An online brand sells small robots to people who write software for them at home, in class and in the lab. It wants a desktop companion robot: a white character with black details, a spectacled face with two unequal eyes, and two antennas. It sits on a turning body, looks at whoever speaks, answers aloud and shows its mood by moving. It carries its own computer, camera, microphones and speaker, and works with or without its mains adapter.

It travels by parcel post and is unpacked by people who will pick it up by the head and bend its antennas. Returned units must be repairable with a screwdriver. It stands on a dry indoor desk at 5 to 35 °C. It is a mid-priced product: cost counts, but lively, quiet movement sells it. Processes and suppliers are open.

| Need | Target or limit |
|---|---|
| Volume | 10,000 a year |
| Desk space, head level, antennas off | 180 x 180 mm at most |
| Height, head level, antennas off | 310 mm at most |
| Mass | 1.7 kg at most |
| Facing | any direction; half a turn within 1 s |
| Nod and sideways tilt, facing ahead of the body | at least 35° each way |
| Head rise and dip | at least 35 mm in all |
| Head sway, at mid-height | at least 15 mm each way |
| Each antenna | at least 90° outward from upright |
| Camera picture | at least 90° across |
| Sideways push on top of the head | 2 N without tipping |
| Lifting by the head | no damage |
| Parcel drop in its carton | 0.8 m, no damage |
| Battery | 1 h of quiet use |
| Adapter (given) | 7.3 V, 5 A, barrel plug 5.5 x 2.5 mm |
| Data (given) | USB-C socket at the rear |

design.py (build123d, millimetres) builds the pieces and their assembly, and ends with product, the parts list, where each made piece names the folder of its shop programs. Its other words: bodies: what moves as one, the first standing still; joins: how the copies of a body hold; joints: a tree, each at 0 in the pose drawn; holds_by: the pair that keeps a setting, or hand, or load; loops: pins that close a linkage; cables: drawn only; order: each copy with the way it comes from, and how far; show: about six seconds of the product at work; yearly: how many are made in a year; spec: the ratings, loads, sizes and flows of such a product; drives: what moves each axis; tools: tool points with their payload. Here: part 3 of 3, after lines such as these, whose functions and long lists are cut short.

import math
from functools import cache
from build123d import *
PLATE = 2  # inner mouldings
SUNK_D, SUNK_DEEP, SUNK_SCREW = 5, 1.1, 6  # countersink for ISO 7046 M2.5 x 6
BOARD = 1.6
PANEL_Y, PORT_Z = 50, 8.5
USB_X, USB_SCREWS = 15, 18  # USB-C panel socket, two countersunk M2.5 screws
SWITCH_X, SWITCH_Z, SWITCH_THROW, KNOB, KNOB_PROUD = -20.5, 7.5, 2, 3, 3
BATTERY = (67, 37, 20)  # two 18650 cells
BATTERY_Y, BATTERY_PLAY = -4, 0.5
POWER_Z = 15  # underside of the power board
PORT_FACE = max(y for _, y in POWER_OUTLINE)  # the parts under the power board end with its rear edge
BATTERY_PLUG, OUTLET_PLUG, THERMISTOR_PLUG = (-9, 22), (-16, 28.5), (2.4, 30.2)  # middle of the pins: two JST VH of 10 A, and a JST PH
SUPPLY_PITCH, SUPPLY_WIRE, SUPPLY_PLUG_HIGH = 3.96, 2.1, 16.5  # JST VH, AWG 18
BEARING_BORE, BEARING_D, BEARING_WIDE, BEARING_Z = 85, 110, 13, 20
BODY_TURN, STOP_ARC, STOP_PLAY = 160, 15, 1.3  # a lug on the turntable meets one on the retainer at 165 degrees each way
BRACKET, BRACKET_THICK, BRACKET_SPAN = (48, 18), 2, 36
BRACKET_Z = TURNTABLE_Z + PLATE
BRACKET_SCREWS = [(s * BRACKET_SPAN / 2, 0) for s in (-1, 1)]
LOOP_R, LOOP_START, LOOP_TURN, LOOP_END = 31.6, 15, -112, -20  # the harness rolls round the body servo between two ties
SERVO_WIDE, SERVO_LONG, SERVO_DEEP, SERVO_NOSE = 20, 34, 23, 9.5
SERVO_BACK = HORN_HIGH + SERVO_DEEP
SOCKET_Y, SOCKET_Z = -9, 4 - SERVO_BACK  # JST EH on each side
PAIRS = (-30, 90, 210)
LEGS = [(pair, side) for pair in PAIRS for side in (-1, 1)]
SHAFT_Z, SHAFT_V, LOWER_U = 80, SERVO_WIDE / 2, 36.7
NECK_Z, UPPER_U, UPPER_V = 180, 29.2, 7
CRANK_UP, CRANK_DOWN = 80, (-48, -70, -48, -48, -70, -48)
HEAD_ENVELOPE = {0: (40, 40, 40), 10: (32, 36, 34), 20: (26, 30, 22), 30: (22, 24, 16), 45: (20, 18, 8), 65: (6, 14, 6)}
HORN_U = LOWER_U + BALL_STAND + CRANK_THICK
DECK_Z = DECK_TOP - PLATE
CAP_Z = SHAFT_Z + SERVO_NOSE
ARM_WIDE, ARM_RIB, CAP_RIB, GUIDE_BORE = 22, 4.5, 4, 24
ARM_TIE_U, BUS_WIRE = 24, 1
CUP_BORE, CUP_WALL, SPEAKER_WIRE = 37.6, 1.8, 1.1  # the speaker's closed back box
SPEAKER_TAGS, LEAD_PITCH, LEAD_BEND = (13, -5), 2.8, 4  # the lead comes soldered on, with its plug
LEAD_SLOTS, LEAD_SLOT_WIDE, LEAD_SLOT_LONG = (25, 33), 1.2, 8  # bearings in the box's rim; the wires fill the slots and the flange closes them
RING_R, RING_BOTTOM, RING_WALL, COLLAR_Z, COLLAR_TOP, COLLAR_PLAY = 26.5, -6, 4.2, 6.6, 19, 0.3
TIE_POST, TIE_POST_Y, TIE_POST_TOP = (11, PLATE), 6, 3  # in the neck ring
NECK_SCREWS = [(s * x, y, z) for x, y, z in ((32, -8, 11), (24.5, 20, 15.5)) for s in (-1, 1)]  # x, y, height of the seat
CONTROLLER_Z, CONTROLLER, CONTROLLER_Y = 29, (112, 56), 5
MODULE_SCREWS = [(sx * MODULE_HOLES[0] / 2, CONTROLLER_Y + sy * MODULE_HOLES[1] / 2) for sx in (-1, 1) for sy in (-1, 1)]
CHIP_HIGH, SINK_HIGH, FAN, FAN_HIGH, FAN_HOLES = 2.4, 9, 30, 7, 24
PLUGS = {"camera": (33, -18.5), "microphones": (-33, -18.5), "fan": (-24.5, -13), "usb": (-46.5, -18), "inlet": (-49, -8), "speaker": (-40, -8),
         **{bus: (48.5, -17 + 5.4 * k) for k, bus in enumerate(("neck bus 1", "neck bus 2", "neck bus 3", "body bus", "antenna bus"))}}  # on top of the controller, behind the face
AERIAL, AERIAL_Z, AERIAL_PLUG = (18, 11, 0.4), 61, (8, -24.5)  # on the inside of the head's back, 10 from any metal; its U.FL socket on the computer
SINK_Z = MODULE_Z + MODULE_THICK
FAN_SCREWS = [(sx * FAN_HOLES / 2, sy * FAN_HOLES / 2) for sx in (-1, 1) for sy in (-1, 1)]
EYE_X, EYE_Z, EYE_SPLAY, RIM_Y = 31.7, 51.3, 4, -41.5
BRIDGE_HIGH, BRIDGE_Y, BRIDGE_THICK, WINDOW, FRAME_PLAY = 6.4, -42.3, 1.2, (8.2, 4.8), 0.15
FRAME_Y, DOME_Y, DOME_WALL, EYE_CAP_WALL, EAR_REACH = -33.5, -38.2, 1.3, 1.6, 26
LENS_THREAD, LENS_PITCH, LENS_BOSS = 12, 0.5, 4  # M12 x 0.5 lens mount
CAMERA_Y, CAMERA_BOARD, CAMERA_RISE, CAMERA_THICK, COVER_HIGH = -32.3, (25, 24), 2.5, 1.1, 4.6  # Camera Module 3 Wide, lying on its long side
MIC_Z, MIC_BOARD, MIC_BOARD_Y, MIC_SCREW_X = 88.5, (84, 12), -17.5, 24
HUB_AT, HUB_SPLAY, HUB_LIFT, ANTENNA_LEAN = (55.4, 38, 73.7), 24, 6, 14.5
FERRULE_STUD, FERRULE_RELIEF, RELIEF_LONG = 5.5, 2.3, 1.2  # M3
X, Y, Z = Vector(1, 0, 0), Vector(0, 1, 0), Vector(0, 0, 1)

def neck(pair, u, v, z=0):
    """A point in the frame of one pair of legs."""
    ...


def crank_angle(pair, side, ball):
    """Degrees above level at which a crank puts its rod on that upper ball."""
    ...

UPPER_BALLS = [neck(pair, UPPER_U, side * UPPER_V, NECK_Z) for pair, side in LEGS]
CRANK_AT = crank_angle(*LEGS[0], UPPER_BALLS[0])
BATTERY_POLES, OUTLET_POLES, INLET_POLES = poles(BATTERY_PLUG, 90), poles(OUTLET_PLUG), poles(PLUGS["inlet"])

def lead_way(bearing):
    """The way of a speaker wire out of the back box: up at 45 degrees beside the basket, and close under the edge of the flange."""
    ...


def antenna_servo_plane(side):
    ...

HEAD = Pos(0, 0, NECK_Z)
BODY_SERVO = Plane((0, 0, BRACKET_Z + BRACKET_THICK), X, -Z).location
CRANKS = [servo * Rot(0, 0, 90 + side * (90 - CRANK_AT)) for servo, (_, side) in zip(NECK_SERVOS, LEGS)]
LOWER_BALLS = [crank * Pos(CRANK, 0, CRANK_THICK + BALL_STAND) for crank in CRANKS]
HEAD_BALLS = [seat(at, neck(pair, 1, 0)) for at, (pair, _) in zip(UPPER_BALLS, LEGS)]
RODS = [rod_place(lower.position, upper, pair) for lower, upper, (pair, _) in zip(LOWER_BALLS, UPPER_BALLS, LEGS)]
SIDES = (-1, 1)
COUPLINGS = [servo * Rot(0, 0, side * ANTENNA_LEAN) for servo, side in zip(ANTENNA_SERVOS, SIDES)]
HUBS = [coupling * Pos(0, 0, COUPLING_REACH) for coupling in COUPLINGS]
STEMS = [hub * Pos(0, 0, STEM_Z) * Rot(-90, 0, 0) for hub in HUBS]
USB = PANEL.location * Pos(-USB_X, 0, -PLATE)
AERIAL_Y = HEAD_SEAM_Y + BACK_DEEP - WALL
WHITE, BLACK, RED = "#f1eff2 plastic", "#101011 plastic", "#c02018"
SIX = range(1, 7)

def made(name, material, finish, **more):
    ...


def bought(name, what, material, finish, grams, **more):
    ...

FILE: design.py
def servo(name, what, grams):
    return {**bought(f"{name} servo", what, "PA6-GF30", "#1c1c1e plastic", grams - 1), **bought(f"{name} horn", what, "PA6-GF30", "#2a2a2c plastic", 1)}


def standard(what, *names):
    return {name: {"bought": what} for name in names}


def thread(d, pitch, start, end, male=False):
    return {"male": male, "d": d, "pitch": pitch, "from": start, "to": end}


def copies(name, count, first=1):
    return [f"{name}-{k}" for k in range(first, first + count)]


def one(*names):
    return [f"{name}-1" for name in names]


def put(what, way=None, travel=20):
    return {"put": [what] if isinstance(what, str) else what, **({"from": way, "travel": travel} if way is not None else {})}


def put_along(what, *path):
    return {"put": [what], "path": list(path)}


def group(name, *steps):
    return {"group": name, "steps": list(steps)}


def axis_of(place):
    return Plane(place).z_dir


def head_pose(shift=(0, 0, 0), pitch=0, roll=0, yaw=0):
    """The six crank angles that shift the head and turn it about the middle of its balls."""
    move = Pos(shift) * HEAD * Rot(0, 0, yaw) * Rot(pitch, roll, 0) * HEAD.inverse()
    return {f"crank {k}": round(crank_angle(*leg, (move * Pos(at)).position) - CRANK_AT, 1) for k, leg, at in zip(SIX, LEGS, UPPER_BALLS)}


def antennas(right, left):
    return {"right antenna": right, "left antenna": left}


def tied(*what):
    return {"put": list(what), "in_place": "tied"}


def leg_steps(k):
    inward = axis_of(CRANKS[k - 1])
    return [group(f"leg {k}", put([f"Neck servo-{k}", f"Neck horn-{k}"]), put(f"Crank-{k}", inward, 10), put(copies("Crank screw", 4, 4 * k - 3), inward, 10)), put(f"@leg {k}", Z, 45)]


def rod_steps(k):
    """Rod and balls lie in the staking die; each race goes over its ball and into the eye."""
    inward, square = axis_of(CRANKS[k - 1]), axis_of(RODS[k - 1])
    return [group(f"rod {k}", put([f"Rod-{k}", f"Lower ball-{k}", f"Upper ball-{k}"]), put([f"Ball race-{k}", f"Ball race-{k + 6}"], square, 10)),
            put_along(f"@rod {k}", inward * 1, Z * 100), put(f"Lower ball screw-{k}", inward, 11)]


def antenna_drive_steps(k, holder):
    out = axis_of(COUPLINGS[k - 1])
    return [group(f"antenna drive {k}", put([f"Antenna servo-{k}", f"Antenna horn-{k}"]), put(holder, out, 10), put(copies("Antenna servo screw", 3, 3 * k - 2), out, 10),
                  put(f"Antenna coupling-{k}", out, 10), put(copies("Coupling screw", 4, 4 * k - 3), out, 20)),
            put_along(f"@antenna drive {k}", out * -14, Y * -60), put(copies("Holder screw", 2, 2 * k - 1), -Y, 12)]


def antenna_steps(k):
    out, up = axis_of(HUBS[k - 1]), axis_of(STEMS[k - 1])
    return [group(f"hub {k}", put(f"Antenna hub-{k}"), put(f"Hub insert-{k}", up, 8)), put(f"@hub {k}", out, 15), put(f"Hub screw-{k}", out, 15),
            group(f"antenna {k}", put(f"Ferrule-{k}"), put(f"Antenna wire-{k}", up, 10), put(f"Antenna tip-{k}", up, 18)), put(f"@antenna {k}", up, 10)]


def eye_steps(k, eye):
    return [put(f"{eye} dome-1", Y, 15), group(f"eye {k}", put(f"{eye} eye cap-1"), put(f"Dummy lens-{k}", -Y, 12)), put(f"@eye {k}", Y, 15)]


def course(leaves, arrives, ways):
    """Body, place and heading of each point; ways gives the places on one body after another, as points or as axes."""
    given = [at.direction if isinstance(at, Axis) else None for places in ways.values() for at in places]
    points = [(body, (at.position if isinstance(at, Axis) else Vector(at)) + Z * NECK_Z * (body == "head")) for body, places in ways.items() for at in places]
    runs = [(b - a).normalized() / (b - a).length for (_, a), (_, b) in zip(points, points[1:])]
    headings = [Vector(leaves), *(a + b for a, b in zip(runs, runs[1:])), Vector(arrives)]
    return [[body, at, (way if fixed is None else fixed).normalized()] for (body, at), way, fixed in zip(points, headings, given)]


def cable(d, colour, leaves, arrives, **ways):
    return {"d": d, "finish": f"{colour} plastic", "through": course(leaves, arrives, ways)}


def twin(d, apart, leaves, arrives, **ways):
    """A red and a black wire side by side."""
    return [cable(d, colour, leaves, arrives, **{body: [Vector(at) + Vector(apart) * side / 2 for at in places] for body, places in ways.items()}) for colour, side in ((RED, -1), ("black", 1))]


def bus_lead(rows, leaves, arrives, **ways):
    """Ground, supply and data side by side, spread to the pitch of a plug at each end; rows says at which points they are twisted to a new line."""
    points, row, last, shifts = course(leaves, arrives, ways), rows[0], Vector(leaves), []
    for k, (_, at, way) in enumerate(points):
        row, last = row - (last + way) * (row.dot(way) / (1 + last.dot(way))), way
        line = rows.get(k, rows.get(k - len(points), row))
        row = (line - way * line.dot(way)).normalized() * (-1 if line.dot(row) < -0.01 else 1)
        shifts.append(row * (BUS_PITCH if min((at - points[end][1]).length for end in (0, -1)) < 9 else BUS_WIRE + 0.2))
    return [{"d": BUS_WIRE, "finish": "black plastic", "through": [[body, at + shift * side, way] for (body, at, way), shift in zip(points, shifts)]} for side in (-1, 0, 1)]


def above(plug, rise, ahead=0):
    return (PLUGS[plug][0], PLUGS[plug][1] - ahead, CONTROLLER_Z + BOARD + rise)


def into(plug, rise, x, y):
    """From under the controller, round its side edge at x, y, and down into a socket on top of it."""
    end, side = Vector(*plug, CONTROLLER_Z + BOARD + rise), math.copysign(1, x)
    r = abs(x - end.X) / 2
    turn = min(r, 7)
    return [Axis((x - side * turn, y, UNDER_BOARD), X * side), Axis((x, y, UNDER_BOARD + turn), Z), Axis((x, y, end.Z), Z), Axis(((x + end.X) / 2, (y + end.Y) / 2, end.Z + r), (end.X - x, end.Y - y, 0)), end]


def rolling_loop(r, d):
    """Along the floor of the channel, round a bend that rolls with half the body's turn, and back under its roof."""
    low, high = BRACKET_Z + d / 2 + 0.2, DECK_Z - d / 2 - 0.2
    radius, bend = (high - low) / 2, []
    for a in map(math.radians, range(0, 181, 30)):
        bearing = LOOP_TURN - math.degrees(radius * math.sin(a) / r)
        bend.append(Axis(neck(bearing, r, 0, low + radius * (1 - math.cos(a))), neck(bearing, 0, -math.cos(a), math.sin(a))))
    lower = [neck(LOOP_START + (LOOP_TURN - LOOP_START) * k / 6, r, 0, low) for k in range(6)]
    return lower + bend[:3], bend[3:] + [neck(LOOP_TURN + (LOOP_END - LOOP_TURN) * k / 6, r, 0, high) for k in range(1, 7)]


def bow(x, y):
    """The head's slack, from over the guide ring."""
    return [(x, y - 8, CAP_Z + 18), (x, y - BOW + 7, CAP_Z + 30), (x, y - BOW, CAP_Z + 44), (x, y - BOW + 7, CAP_Z + 58), (x, y - 8, CAP_Z + 70)]


def through_tie(x, y):
    return [(x, y - 0.5, RING_BOTTOM - 2), (x, y, TIE_POST_TOP + 1)]


def supply_lead(pole, colour):
    """From a pole of the power board's outlet to the same pole of the controller's inlet."""
    side, start, end = 1 - 2 * pole, OUTLET_POLES[pole] + Z * (POWER_Z + BOARD + SUPPLY_PLUG_HIGH), INLET_POLES[pole]
    r, x, bearing = LOOP_R + 1.5 + 1.1 * side, 3.3 - 1.1 * side, math.degrees(math.atan2(start.Y, start.X))
    fixed, turning = rolling_loop(r, SUPPLY_WIRE)
    return cable(SUPPLY_WIRE, colour, Z, -Z, foot=[start, Axis(neck(bearing - 13, r, 0, start.Z + 7.5), neck(bearing - 13, 0, -1)), neck(75, r, 0, 36), neck(42, r, 0, 29), *fixed],
                 body=[*turning, neck(2, r, 0, 52.4), neck(24, r - 1.5, 0, 57), neck(40, r - 5, 0, 66), neck(46, r - 10, 0, 76), neck(42, r - 19, 0, 85), (x + 1.5, 1, CAP_Z + 5), *bow(x, -2)],
                 head=[*through_tie(x, -2), Axis((x, -2, 13), Z), Axis((x - 11, -1.5 - 1.1 * side, UNDER_BOARD), -X), *into((end.X, end.Y), SUPPLY_PLUG_HIGH, -65, -1.5 - 1.1 * side)])


def usb_lead():
    fixed, turning = rolling_loop(LOOP_R - 2.2, USB_WIRE)
    x, y = PLUGS["usb"]
    return cable(USB_WIRE, "black", -Y, -Z, foot=[(USB_X, PANEL_Y - PLATE - 14, PORT_Z), (15.3, 29.7, 9.4), (16.3, 25.9, 12), (17.6, 23.4, 15.5), (19.5, 21.4, 20.1), (21.7, 18.9, 24.2), (24.3, 15, 27), (26.8, 10.8, 27.7), *fixed[1:]],
                 body=[*turning, neck(2, 29.4, 0, 52), neck(26, 27.5, 0, 56), neck(46, 24, 0, 65), neck(56, 19, 0, 75), neck(58, 11, 0, 84.5), (0.5, 2, CAP_Z + 5), *bow(-1, -2)],
                 head=[*through_tie(-1, -2), Axis((-1.5, -3, 12), (-0.1, -0.2, 1)), Axis((-13, -10, UNDER_BOARD), (-1, -0.4, 0)), Axis((-32, -14, UNDER_BOARD), -X), Axis((-55, -14, UNDER_BOARD), -X),
                       Axis((-65, -14, UNDER_BOARD + 10), Z), Axis((-65, -14, 46), Z), Axis(((x - 65) / 2, (y - 14) / 2, 55.5), (x + 65, y + 14, 0)), Axis((x, y, 46), -Z), above("usb", 8)])


def speaker_lead(pole, colour):
    """From a tag out through its slot, round the flange and back over the speaker to the guide ring."""
    bearing, side = LEAD_SLOTS[pole], LEAD_PITCH * (0.5 - pole)
    way = lead_way(bearing)
    tag, centre = way.intersect(Plane((*SPEAKER_TAGS, 0), z_dir=Y)), way.position + neck(bearing, -1, 0, 1).normalized() * LEAD_BEND
    bend = [Axis(centre + neck(bearing, math.cos(a), 0, math.sin(a)) * LEAD_BEND, neck(bearing, -math.sin(a), 0, math.cos(a))) for a in map(math.radians, (0, 40, 80))]
    over_speaker = [tag, way, *bend, (4, -6 - side, 86), (-3 + side / 2, -3 - side / 2, CAP_Z)]
    in_neck = [(-4, 3, CAP_Z + 8), *bow(-4.3, 2.5)]
    in_head = [*through_tie(-4.3, 2.5), (-6, 2.5, 16), (-16, 3.5, UNDER_BOARD), (-52, 4.5, UNDER_BOARD), (-61, 3.5, 31), (-58, 0, 42), (-46, -2, 46), (-40.5, -7, 43), above("speaker", 8)]
    return cable(SPEAKER_WIRE, colour, way.direction, -Z, body=over_speaker + [Vector(at) + X * side for at in in_neck], head=[Vector(at) + X * side for at in in_head])


def bus_in_head(plug, x, y):
    """Up through the neck tie, and out to the controller's right edge, clear of the post that carries it."""
    edge = PLUGS[plug][1]
    lane = edge if abs(edge - NECK_SCREWS[0][1]) > 5 else NECK_SCREWS[0][1] + 4.5
    return [*through_tie(x, y), Axis((x, y, 14), Z), Axis((x + 10, (y + lane) / 2, UNDER_BOARD), (1, (lane - y) / 25, 0)), Axis((NECK_SCREWS[1][0], lane, UNDER_BOARD), X), *into(PLUGS[plug], BUS_PLUG_HIGH, 61, edge)]

def chin_folds():
    """Three runs of the camera's flat cable, one ahead of the other."""
    return [Axis((x, y, CHIN), X * way) for x, y, way in ((8, -26.5, 1), (16, -26.5, 1), (16, -30.5, -1), (-20, -30.5, -1), (-20, -34.5, 1), (18, -34.5, 1))]


def socket(place, side):
    return (place * Pos(side * (SERVO_WIDE / 2 - 2), SOCKET_Y, SOCKET_Z - 1)).position


def neck_socket(pair, v):
    return neck(pair, HORN_U + SERVO_BACK - 3, v, SHAFT_Z + SOCKET_Y)


def pair_leads(k, pair, x, y):
    """A lead from an inner socket of a pair, along the cap's arm and up the neck; and a jumper between its outer sockets."""
    out, across, back, top = neck(pair, 1, 0), neck(pair, 0, 1), HORN_U + SERVO_BACK + 3.3, CAP_Z + PLATE + CAP_RIB + BUS_WIRE
    arm = [neck(pair, u, 0, z) for u, z in ((back, 79), (back, 89), (back - 2.3, top - 2.1), (back - 8, top + 0.2), (back - 16, top), (ARM_TIE_U + 8, top), (ARM_TIE_U - 2, top), (ARM_TIE_U - 11, top + 4))]
    jumper = [(back - 2.3, OUTER_V - 1.7, 71), (back - 0.3, OUTER_V - 6.3, 70.5), (back, 3.5, 66.7)]
    jumper += [(u, -v, z) for u, v, z in reversed(jumper)]
    return [*bus_lead({0: Z, 1: across, 11: X, 15: X, -1: X}, out, -Z, body=[neck_socket(pair, 1.3), *arm, *bow(x, y)], head=bus_in_head(f"neck bus {k}", x, y)),
            *bus_lead({0: Z}, out, -out, body=[neck_socket(pair, OUTER_V), *(neck(pair, *at) for at in jumper), neck_socket(pair, -OUTER_V)])]


BUS_PITCH, BUS_PLUG_HIGH, OUTER_V = 2.5, 8, 2 * SHAFT_V - 0.8  # JST EH
FAN_PITCH = 1.5  # JST ZH, which the speaker's JST PH doesn't fit
BOW, USB_WIRE = 32, 3  # the bow leaves the head 25 mm of rise
UNDER_BOARD, PACK_FACE, CHIN = CONTROLLER_Z - 4.5, BATTERY_Y + BATTERY[1] / 2 - 1, 26
RIGHT_SERVO, LEFT_SERVO = (antenna_servo_plane(side).location for side in SIDES)
CABLES = [
    *[cable(SUPPLY_WIRE, colour, Y, -X, foot=[(BATTERY_PLUG[0] + 17 + pole.Y - PACK_FACE, PACK_FACE, 20), (BATTERY_PLUG[0] + 17, pole.Y, POWER_Z + BOARD + 4)]) for pole, colour in zip(BATTERY_POLES, (RED, "black"))],
    *[cable(0.9, "yellow", Y, -X, foot=[(11 + s * 0.6, PACK_FACE, 21.5), (13 + s * 0.6, 21, 23.5), (14.5 + s * 0.6, 26.5, 22), (THERMISTOR_PLUG[0] + 8, THERMISTOR_PLUG[1] + s, POWER_Z + BOARD + 2.6)]) for s in SIDES],
    supply_lead(0, RED), supply_lead(1, "black"), usb_lead(),
    speaker_lead(0, RED), speaker_lead(1, "black"),
    *bus_lead({0: Y, 7: X, 13: X, -1: X}, -X, -Z, body=[socket(BODY_SERVO, -1), (-16, 10, 49.5), (-20.5, 12.5, 56), (-16, 16, 68), (-9, 14, 80), (-3, 7, CAP_Z), (-1, 3, CAP_Z + 8), *bow(-1, 1.4)], head=bus_in_head("body bus", -1, 1.4)),
    *[wire for k, pair, place in zip((1, 2, 3), PAIRS, ((3, 1.4), (3, 3.6), (-1, 3.6))) for wire in pair_leads(k, pair, *place)],
    *bus_lead({0: X, -1: Z}, Z, Plane(LEFT_SERVO).x_dir, head=[above("antenna bus", BUS_PLUG_HIGH), (56, 3.6, 44.5), (62.5, 2, 47.5), (64, -2, 54.5), (58, -2.5, 60.5), socket(LEFT_SERVO, -1)]),
    *bus_lead({0: Z}, Plane(LEFT_SERVO).x_dir, Plane(RIGHT_SERVO).x_dir, head=[socket(LEFT_SERVO, 1), (0, 18, 62), socket(RIGHT_SERVO, -1)]),
    *twin(0.9, (-FAN_PITCH, 1, 0), -X, -Z, head=[(-FAN / 2, CONTROLLER_Y - 6, SINK_Z + SINK_HIGH + 3), (-22, -6, 45), above("fan", 6)]),
    # Both flat cables are 150 long, so that the face lies beside the head while they are latched; the camera's folds into the chin.
    cable(0.3, "white", -Z, Y, head=[(0, CAMERA_Y + 2.5, EYE_Z + CAMERA_RISE - CAMERA_BOARD[1] / 2), (1, -27, 32), *chin_folds(), (23.5, -31.5, CHIN + 1), (26, -27.5, 29), (31, -25.5, 31.4), above("camera", 1, 3.5)]),
    cable(0.3, "white", Y, Y, head=[(0, MIC_BOARD_Y + 5, MIC_Z - BOARD - 1), (0, 14, 85), (-2, 31, 80), (-5, 32, 71), (-9, 16, 68), (-14, -6, 66), (-20, -18, 56), (-27, -23.5, 42), (-32, -26.5, 34), above("microphones", 1, 3.5)]),
    cable(1.1, "black", -Z, Y, head=[(0, AERIAL_Y - 1, AERIAL_Z - AERIAL[1] / 2), (6, 37.5, 47), (19, 34, 42), (24, 20, 40), (23.5, -12, 40), (22.5, -22, 38.5), (16.5, -27.5, 37), (9.8, -25.5, 36.2),
                                     (AERIAL_PLUG[0], CONTROLLER_Y + AERIAL_PLUG[1] - 1, SINK_Z + 0.9)]),
]

product = {
    "name": "Wireless",
    "yearly": 10000,
    "pieces": {
        **made("Foot", "ABS", BLACK),
        **made("Foot pad", "rubber EPDM", "black rubber"),
        **made("Battery pad", "foam", "dark grey foam"),
        **made("Power board", "FR4", "green"),
        **made("Turntable", "PC-ABS", BLACK),
        **made("Horn bracket", "steel DC01", "zinc steel", threads=[thread(2.5, 0.45, [x, y, 0], [x, y, BRACKET_THICK]) for x, y in BRACKET_SCREWS]),
        **made("Lower shell", "ABS", WHITE),
        **made("Upper shell", "ABS", WHITE),
        **made("Bearing retainer", "PC-ABS", BLACK),
        **made("Servo carrier", "PC", BLACK),
        **made("Servo cap", "PC", BLACK),
        **made("Crank", "steel DC01", "blackened steel"),
        **made("Rod", "steel C45", "chrome"),
        **made("Ball race", "brass C260", "brass", set=True),
        **made("Lower ball", "stainless steel 303", "stainless steel"),
        **made("Upper ball", "stainless steel 303", "stainless steel"),
        **made("Neck ring", "PC-ABS", WHITE),
        **made("Controller board", "FR4", "green"),
        **made("Head rear", "ABS", WHITE),
        **made("Head front", "ABS", WHITE),
        **made("Spectacle frame", "ABS", BLACK),
        **made("Large dome", "PC", "#050506 gloss plastic"),  # smoked and see-through, black from outside
        **made("Small dome", "PC", "#050506 gloss plastic"),  # smoked and see-through, black from outside
        **made("Large eye cap", "ABS", BLACK, threads=[thread(LENS_THREAD, LENS_PITCH, [0, 0, -EYE_CAP_WALL], [0, 0, LENS_BOSS - EYE_CAP_WALL])]),
        **made("Small eye cap", "ABS", BLACK, threads=[thread(LENS_THREAD, LENS_PITCH, [0, 0, -EYE_CAP_WALL], [0, 0, LENS_BOSS - EYE_CAP_WALL])]),
        **made("Camera cover", "ABS", BLACK),
        **made("Microphone seat", "ABS", WHITE),
        **made("Microphone seal", "foam", "dark grey foam"),
        **made("Microphone board", "FR4", "green"),
        **made("Right holder", "PC-ABS", BLACK),
        **made("Left holder", "PC-ABS", BLACK),
        **made("Antenna coupling", "PC-ABS", WHITE),
        **made("Antenna hub", "ABS", WHITE),
        **made("Ferrule", "brass C260", "black paint", threads=[thread(3, 0.5, [0, 0, -RELIEF_LONG], [0, 0, -FERRULE_STUD], True)]),  # with a thread-locking patch
        **made("Antenna wire", "spring steel", "black paint"),  # stress-relieved between coiling and painting
        **made("Antenna tip", "TPE", BLACK),
        **servo("Body", "servo Dynamixel XC330-M288-T 5 V, 288:1, 0.93 N m", 23),
        **servo("Neck", "servo Dynamixel XL330-M288-T 5 V, 288:1, 0.52 N m", 18),
        **servo("Antenna", "servo Dynamixel XL330-M077-T 5 V, 77:1, 0.21 N m", 18),
        **bought("Bearing inner ring", "ball bearing 61817-2RZ, 85 x 110 x 13", "bearing steel 100Cr6", "steel", 100),
        **bought("Bearing outer ring", "ball bearing 61817-2RZ, 85 x 110 x 13", "bearing steel 100Cr6", "steel", 170),
        **bought("Battery", "LiFePO4 battery pack 6.4 V 2000 mAh with protection board and thermistor", "PVC", "#2458a8 plastic", 92),
        **bought("USB socket", "USB-C panel extension, 560 mm", "PVC", "#1c1c1e plastic", 4, threads=[thread(2.5, 0.45, [s * USB_SCREWS / 2, 0, 0], [s * USB_SCREWS / 2, 0, -5]) for s in SIDES]),  # the grams are the socket's, without its lead
        **bought("Power jack", "DC barrel socket 5.5 x 2.5, 5 A, for boards", "brass", "nickel", 3),
        **bought("Power switch", "slide switch SPDT, right-angle, for boards", "PA6", BLACK, 0.8),
        **bought("Switch knob", "slide switch SPDT, right-angle, for boards", "PA6", BLACK, 0.1),
        **bought("Power lamp", "green LED 3 mm in a right-angle housing", "PA6", "#2fd060 plastic", 0.3),
        **bought("Speaker", "speaker 40 mm, 4 ohm, 5 W", "steel", "#2a2a2c paint", 36),
        **bought("Computer", "Raspberry Pi Compute Module 4, wireless, 4 GB, 16 GB, 5 V", "FR4", "#1f7a3c plastic", 12),
        **bought("Heat sink", "aluminium heat sink for CM4, 55 x 40", "aluminium 6063-T6", "black anodised aluminium", 17,
                 threads=[thread(2.5, 0.45, [x, y - CONTROLLER_Y, 0], [x, y - CONTROLLER_Y, 6]) for x, y in MODULE_SCREWS] + [thread(2.5, 0.45, [x, y, SINK_HIGH], [x, y, CHIP_HIGH]) for x, y in FAN_SCREWS]),
        **bought("Fan", "brushless fan 30 x 30 x 7, 5 V 0.6 W", "PBT-GF30", BLACK, 6),
        **bought("Computer spacer", "brass spacer 2.7 x 5 x 3", "brass", "brass", 0.4),
        **{name: piece for tie in ("Loop tie", "Arm tie", "Neck tie") for name, piece in bought(tie, "releasable cable tie 150 x 3.6", "PA6", BLACK, 0.5).items()},
        **bought("Camera", "camera module 3 wide, 12 MP, autofocus, 120 degrees", "FR4", "#0c0c10 plastic", 4),
        **bought("Dummy lens", "M12 fisheye lens 1.8 mm", "glass", "#15151a plastic", 5, threads=[thread(LENS_THREAD, LENS_PITCH, [0, 0, 0], [0, 0, -8], True)]),
        **bought("Radio aerial", "self-adhesive patch aerial 2.4 and 5 GHz with U.FL lead", "PET", BLACK, 0.2),
        **{name: piece for screw in ("USB screw", "Bracket screw") for name, piece in
           bought(screw, "countersunk screw ISO 7046 M2.5x6, cross recess", "steel", "zinc steel", 0.25, threads=[thread(2.5, 0.45, [0, 0, -1.5], [0, 0, -SUNK_SCREW], True)]).items()},
        **standard("TAPPING 2x5", "Body horn screw", "Crank screw", "Coupling screw"),
        **standard("TAPPING 2x6", "Neck servo screw", "Hub screw", "Microphone screw"),
        **standard("TAPPING 2x8", "Body servo screw", "Antenna servo screw", "Frame screw", "Seat screw"),
        **standard("TAPPING 2x10", "Camera screw"),
        **standard("TAPPING 2.6x8", "Power board screw", "Foot screw", "Retainer screw", "Speaker screw", "Cap screw", "Controller screw", "Neck screw", "Holder screw", "Head screw"),
        **standard("TAPPING 2.6x10", "Carrier screw"),
        **standard("ISO7045 M2.5x10", "Computer screw"),
        **standard("ISO7045 M2.5x12", "Fan screw"),
        "Lower ball screw": {"bought": "ISO7045 M2x10", "finish": "blackened steel"},  # with a thread-locking patch
        "Upper ball screw": {"bought": "ISO7045 M2x14", "finish": "blackened steel"},  # with a thread-locking patch
        **standard("ISO7045 M3x6", "Shell screw"),
        **standard("INSERT M2x4", "Neck insert"),
        **standard("INSERT M3x4", "Shell insert"),
        **standard("INSERT M3x5.7", "Hub insert"),
    },
    "bodies": {
        "foot": one("Foot"),
        "switch": one("Switch knob"),
        "body": one("Lower shell", "Upper shell", "Bearing outer ring", "Bearing retainer", "Servo carrier", "Servo cap", "Body servo", "Speaker") + copies("Neck servo", 6) + copies("Body servo screw", 4)
        + copies("Retainer screw", 3) + copies("Carrier screw", 6) + copies("Speaker screw", 2) + copies("Cap screw", 6) + copies("Neck servo screw", 6) + copies("Shell insert", 4) + copies("Shell screw", 4) + copies("Arm tie", 3) + ["Loop tie-2"],
        **{f"crank {k}": [f"Neck horn-{k}", f"Crank-{k}", f"Lower ball-{k}", f"Lower ball screw-{k}", *copies("Crank screw", 4, 4 * k - 3)] for k in SIX},
        **{f"rod {k}": [f"Rod-{k}", f"Ball race-{k}", f"Ball race-{k + 6}"] for k in SIX},
        "head": one("Neck ring", "Head rear", "Head front", "Controller board", "Computer", "Heat sink", "Fan", "Right holder", "Left holder", "Spectacle frame", "Large dome", "Small dome", "Large eye cap",
                    "Small eye cap", "Camera", "Camera cover", "Microphone seat", "Microphone board", "Radio aerial", "Neck tie") + copies("Upper ball", 6) + copies("Upper ball screw", 6)
        + [copy for name, count in (("Neck insert", 6), ("Controller screw", 4), ("Computer spacer", 4), ("Computer screw", 4), ("Fan screw", 4), ("Neck screw", 4), ("Antenna servo", 2), ("Antenna servo screw", 6),
                                    ("Holder screw", 4), ("Head screw", 4), ("Dummy lens", 2), ("Frame screw", 4), ("Camera screw", 3), ("Seat screw", 2), ("Microphone screw", 2), ("Microphone seal", 8)) for copy in copies(name, count)],
        **{name: [f"{piece}-{k}" for piece in ("Antenna horn", "Antenna coupling", "Antenna hub", "Hub screw", "Hub insert", "Ferrule", "Antenna wire", "Antenna tip")] + copies("Coupling screw", 4, 4 * k - 3)
           for k, name in ((1, "right antenna"), (2, "left antenna"))},
    },
    "joins": [
        ["Foot pad-1", "Foot-1", "glue"], ["Battery pad-1", "Battery-1", "glue"], ["Radio aerial-1", "Head rear-1", "glue"],
        ["Turntable-1", "Bearing inner ring-1", "press"], ["Bearing outer ring-1", "Lower shell-1", "press"],  # on crush ribs
        *[[part, "Power board-1", "solder"] for part in one("Power jack", "Power switch", "Power lamp")],
        *[[seal, "Microphone seat-1", "glue"] for seal in copies("Microphone seal", 8)],
        *[[insert, "Upper shell-1", "press"] for insert in copies("Shell insert", 4)],  # knurled, and melted in with a hot tip
        *[[insert, "Neck ring-1", "press"] for insert in copies("Neck insert", 6)],  # knurled, and melted in with a hot tip
        *[[f"Hub insert-{k}", f"Antenna hub-{k}", "press"] for k in (1, 2)],  # knurled, and melted in with a hot tip
        *[[f"Ball race-{k + end}", f"Rod-{k}", "stake"] for k in SIX for end in (0, 6)],
        *[[f"{piece}-{k}", f"Antenna wire-{k}", how] for k in (1, 2) for piece, how in (("Ferrule", "crimp"), ("Antenna tip", "glue"))],
        ["Loop tie-1", "Turntable-1", "tie"], ["Loop tie-2", "Servo carrier-1", "tie"], ["Neck tie-1", "Neck ring-1", "tie"], *[[tie, "Servo cap-1", "tie"] for tie in copies("Arm tie", 3)],
    ],
    "joints": [
        {"name": "body", "type": "hinge", "on": "foot", "moves": "body", "at": [0, 0, BEARING_Z + BEARING_WIDE / 2], "axis": Z, "range": [-BODY_TURN, BODY_TURN]},
        # The controller moves the six cranks only together, inside the head's envelope. No crank has its whole range alone
        *[{"name": f"crank {k}", "type": "hinge", "on": "body", "moves": f"crank {k}", "at": place.position, "axis": neck(pair, side, 0), "range": [down - CRANK_AT, CRANK_UP - CRANK_AT]}
          for k, place, (pair, side), down in zip(SIX, CRANKS, LEGS, CRANK_DOWN)],
        *[{"name": f"lower ball {k}", "type": "ball", "on": f"crank {k}", "moves": f"rod {k}", "at": place.position, "axis": axis_of(place)} for k, place in zip(SIX, LOWER_BALLS)],
        {"name": "upper ball 1", "type": "ball", "on": "rod 1", "moves": "head", "at": UPPER_BALLS[0], "axis": axis_of(HEAD_BALLS[0])},
        # An antenna's motor turns all round; with the head level, the wire lies against the body in the last 10 degrees inward
        *[{"name": name, "type": "hinge", "on": "head", "moves": name, "at": place.position, "axis": axis_of(place) * side, "range": [-180 - ANTENNA_LEAN, 180 - ANTENNA_LEAN]}
          for name, place, side in zip(("right antenna", "left antenna"), COUPLINGS, SIDES)],
        {"name": "power", "type": "slide", "on": "foot", "moves": "switch", "at": [SWITCH_X, PORT_FACE, SWITCH_Z], "axis": X, "range": [0, SWITCH_THROW], "holds_by": one("Switch knob", "Power switch")},
    ],
    "loops": [{"between": [f"rod {k}", "head"], "at": UPPER_BALLS[k - 1], "type": "ball"} for k in SIX[1:]],
    # Rated torque is a fifth of the stall torque, as the servos' maker advises.
    "drives": [
        {"joint": "body", "by": one("Body horn", "Body servo"), "rated": 0.19, "peak": 0.93, "speed": 480},
        *[{"joint": f"crank {k}", "by": [f"Neck servo-{k}", f"Neck horn-{k}"], "rated": 0.1, "peak": 0.52, "speed": 618} for k in SIX],
        *[{"joint": name, "by": [f"Antenna servo-{k}", f"Antenna horn-{k}"], "rated": 0.04, "peak": 0.21, "speed": 2280} for k, name in ((1, "right antenna"), (2, "left antenna"))],
    ],
    "tools": [{"on": "Camera-1", "at": [0, BRIDGE_Y, NECK_Z + EYE_Z], "payload_kg": 0}],
    # Rails: 7.3 V 5 A from the adapter and 6.4 V 6 A from the battery, each through a 7 A fuse and an ideal diode, so that they share a peak; then the power board's switch,
    #   and the red and black leads (AWG 18, on 10 A plugs) to the controller. The adapter is cut off above 9 V, and charges the battery at 0.8 A between 0 and 45 C.
    #   5 V 8 A from the controller's first converter: four neck servos (5.9 A at stall), on neck buses 1 and 2.
    #   5 V 8 A from its second: two neck servos and the body servo (4.7 A at stall), on neck bus 3 and the body bus.
    #   5 V 8 A from its third: computer, fan (fan lead), amplifier (speaker lead) and the rear USB-C port, 3 A in all.
    #   5 V 5 A from its fourth: both antennas (2.9 A at stall), on the antenna bus.
    #   Each servo has its own driver, encoder and current limit; the limits are set to 11.6 A in all, which is 10 A at the inlet.
    #   The controller measures its supply: as that sags, on one source alone, it lowers the limits, and it lays the head down before the battery cuts out.
    #   3.3 V from the computer: bus buffer, accelerometer, voice processor, microphones and camera (two flat cables).
    #   The power switch cuts every rail but the charger's; there are no brakes and no stop button.
    "cables": CABLES,
    "order": [
        put("Foot pad-1"), put("Foot-1", Z, 5),
        put_along("USB socket-1", Y * -3, Z * 25), put(copies("USB screw", 2), axis_of(USB), 10),
        group("power", put("Power board-1"), put(one("Power jack", "Power lamp"), -Z, 10), put(one("Power switch", "Switch knob"), -Z, 10)),
        put_along("@power", Y * -5.3, Z * 25), put(copies("Power board screw", 2), Z, 15),
        put("Battery-1", Z, 25), put("Battery pad-1", Z, 5),
        group("belly", put("Lower shell-1"), put(one("Bearing inner ring", "Bearing outer ring"), Z, 80), put("Bearing retainer-1", Z, 70), put(copies("Retainer screw", 3), Z, 15)),
        put("@belly", Z, 15),
        group("body drive", put(one("Body servo", "Body horn")), put("Horn bracket-1", -Z, 10), put(copies("Body horn screw", 4), -Z, 10), put("Turntable-1", -Z, 35), put(copies("Bracket screw", 2), -Z, 15)),
        put("@body drive", Z, 85), put(copies("Foot screw", 4), -Z, 25), tied("Loop tie-1"),
        put("Servo carrier-1", Z, 70), put(copies("Body servo screw", 4), Z, 35), put(copies("Carrier screw", 6), Z, 45), tied("Loop tie-2"),
        put("Speaker-1", Z, 35), put(copies("Speaker screw", 2), Z, 15),
        *[step for k in SIX for step in leg_steps(k)],
        put("Servo cap-1", Z, 35), put(copies("Cap screw", 6), Z, 15), *[put(copies("Neck servo screw", 2, 2 * k + 1), neck(pair, 1, 0), 10) for k, pair in enumerate(PAIRS)], tied(*copies("Arm tie", 3)),
        *[step for k in SIX for step in rod_steps(k)],
        group("chest", put("Upper shell-1"), put(copies("Shell insert", 4), -Z, 25)), put("@chest", Z, 120), put(copies("Shell screw", 4), -Z, 80),
        group("head",
              put("Neck ring-1"), *[put(copies("Neck insert", 2, 2 * k + 1), neck(pair, 1, 0), 10) for k, pair in enumerate(PAIRS)],
              group("controller", put("Controller board-1"), put(copies("Computer spacer", 4), Z, 10), put("Computer-1", Z, 10), put("Heat sink-1", Z, 10), put(copies("Computer screw", 4), -Z, 12),
                    put("Fan-1", Z, 10), put(copies("Fan screw", 4), Z, 15)),
              put("@controller", Z, 15), put(copies("Controller screw", 4), Z, 30),
              group("back of head", put("Head rear-1"), put("Radio aerial-1", -Y, 60), *antenna_drive_steps(1, "Right holder-1"), *antenna_drive_steps(2, "Left holder-1")),
              put("@back of head", Y, 70), put(copies("Neck screw", 4), -Z, 20)),
        put("@head", Z, 30), tied("Neck tie-1"),  # every lead is plugged in from the open front
        *[put(copies("Upper ball screw", 2, 2 * k + 1), neck(pair, 1, 0), 15) for k, pair in enumerate(PAIRS)],
        group("face",
              put("Head front-1"),
              group("spectacles", put("Spectacle frame-1"), *eye_steps(1, "Large"), *eye_steps(2, "Small"), put("Camera-1", Y, 15), put("Camera cover-1", Y, 10), put(copies("Camera screw", 3), Y, 12)),
              put("@spectacles", Y, 35), put(copies("Frame screw", 4), Y, 20),
              group("microphones", put("Microphone seat-1"), put(copies("Microphone seal", 4), Z, 5), put(copies("Microphone seal", 4, 5), -Z, 5), put("Microphone board-1", -Z, 12), put(copies("Microphone screw", 2), -Z, 10)),
              put("@microphones", Y, 20), put(copies("Seat screw", 2), Y, 20)),
        put_along("@face", Y * -16, Z * 100), put(copies("Head screw", 4), Y, 60),
        *antenna_steps(1), *antenna_steps(2),
    ],
    "show": [
        {"move": {**head_pose(yaw=42), **antennas(40, -25)}, "seconds": 0.9},
        {"move": {**head_pose(roll=-30), **antennas(-10, 40), "body": -45}, "seconds": 1},
        {"move": {**head_pose(pitch=40), **antennas(70, 70), "body": 0}, "seconds": 0.9},
        {"move": {**head_pose(shift=(0, 6, -26), pitch=12), **antennas(140, 140)}, "seconds": 0.8},
        {"move": {**head_pose(shift=(0, 0, 14), pitch=-14), **antennas(-10, -10), "body": 150}, "seconds": 1.3},
        {"move": {**head_pose(pitch=-HEAD_ENVELOPE[20][0], yaw=-20), **antennas(30, 30), "body": 60}, "seconds": 0.8},
        {"move": {**head_pose(), **antennas(0, 0), "body": 0}, "seconds": 0.9},
    ],
    "spec": {"grams": 1475, "volts": 7.3, "watts": 36},
}
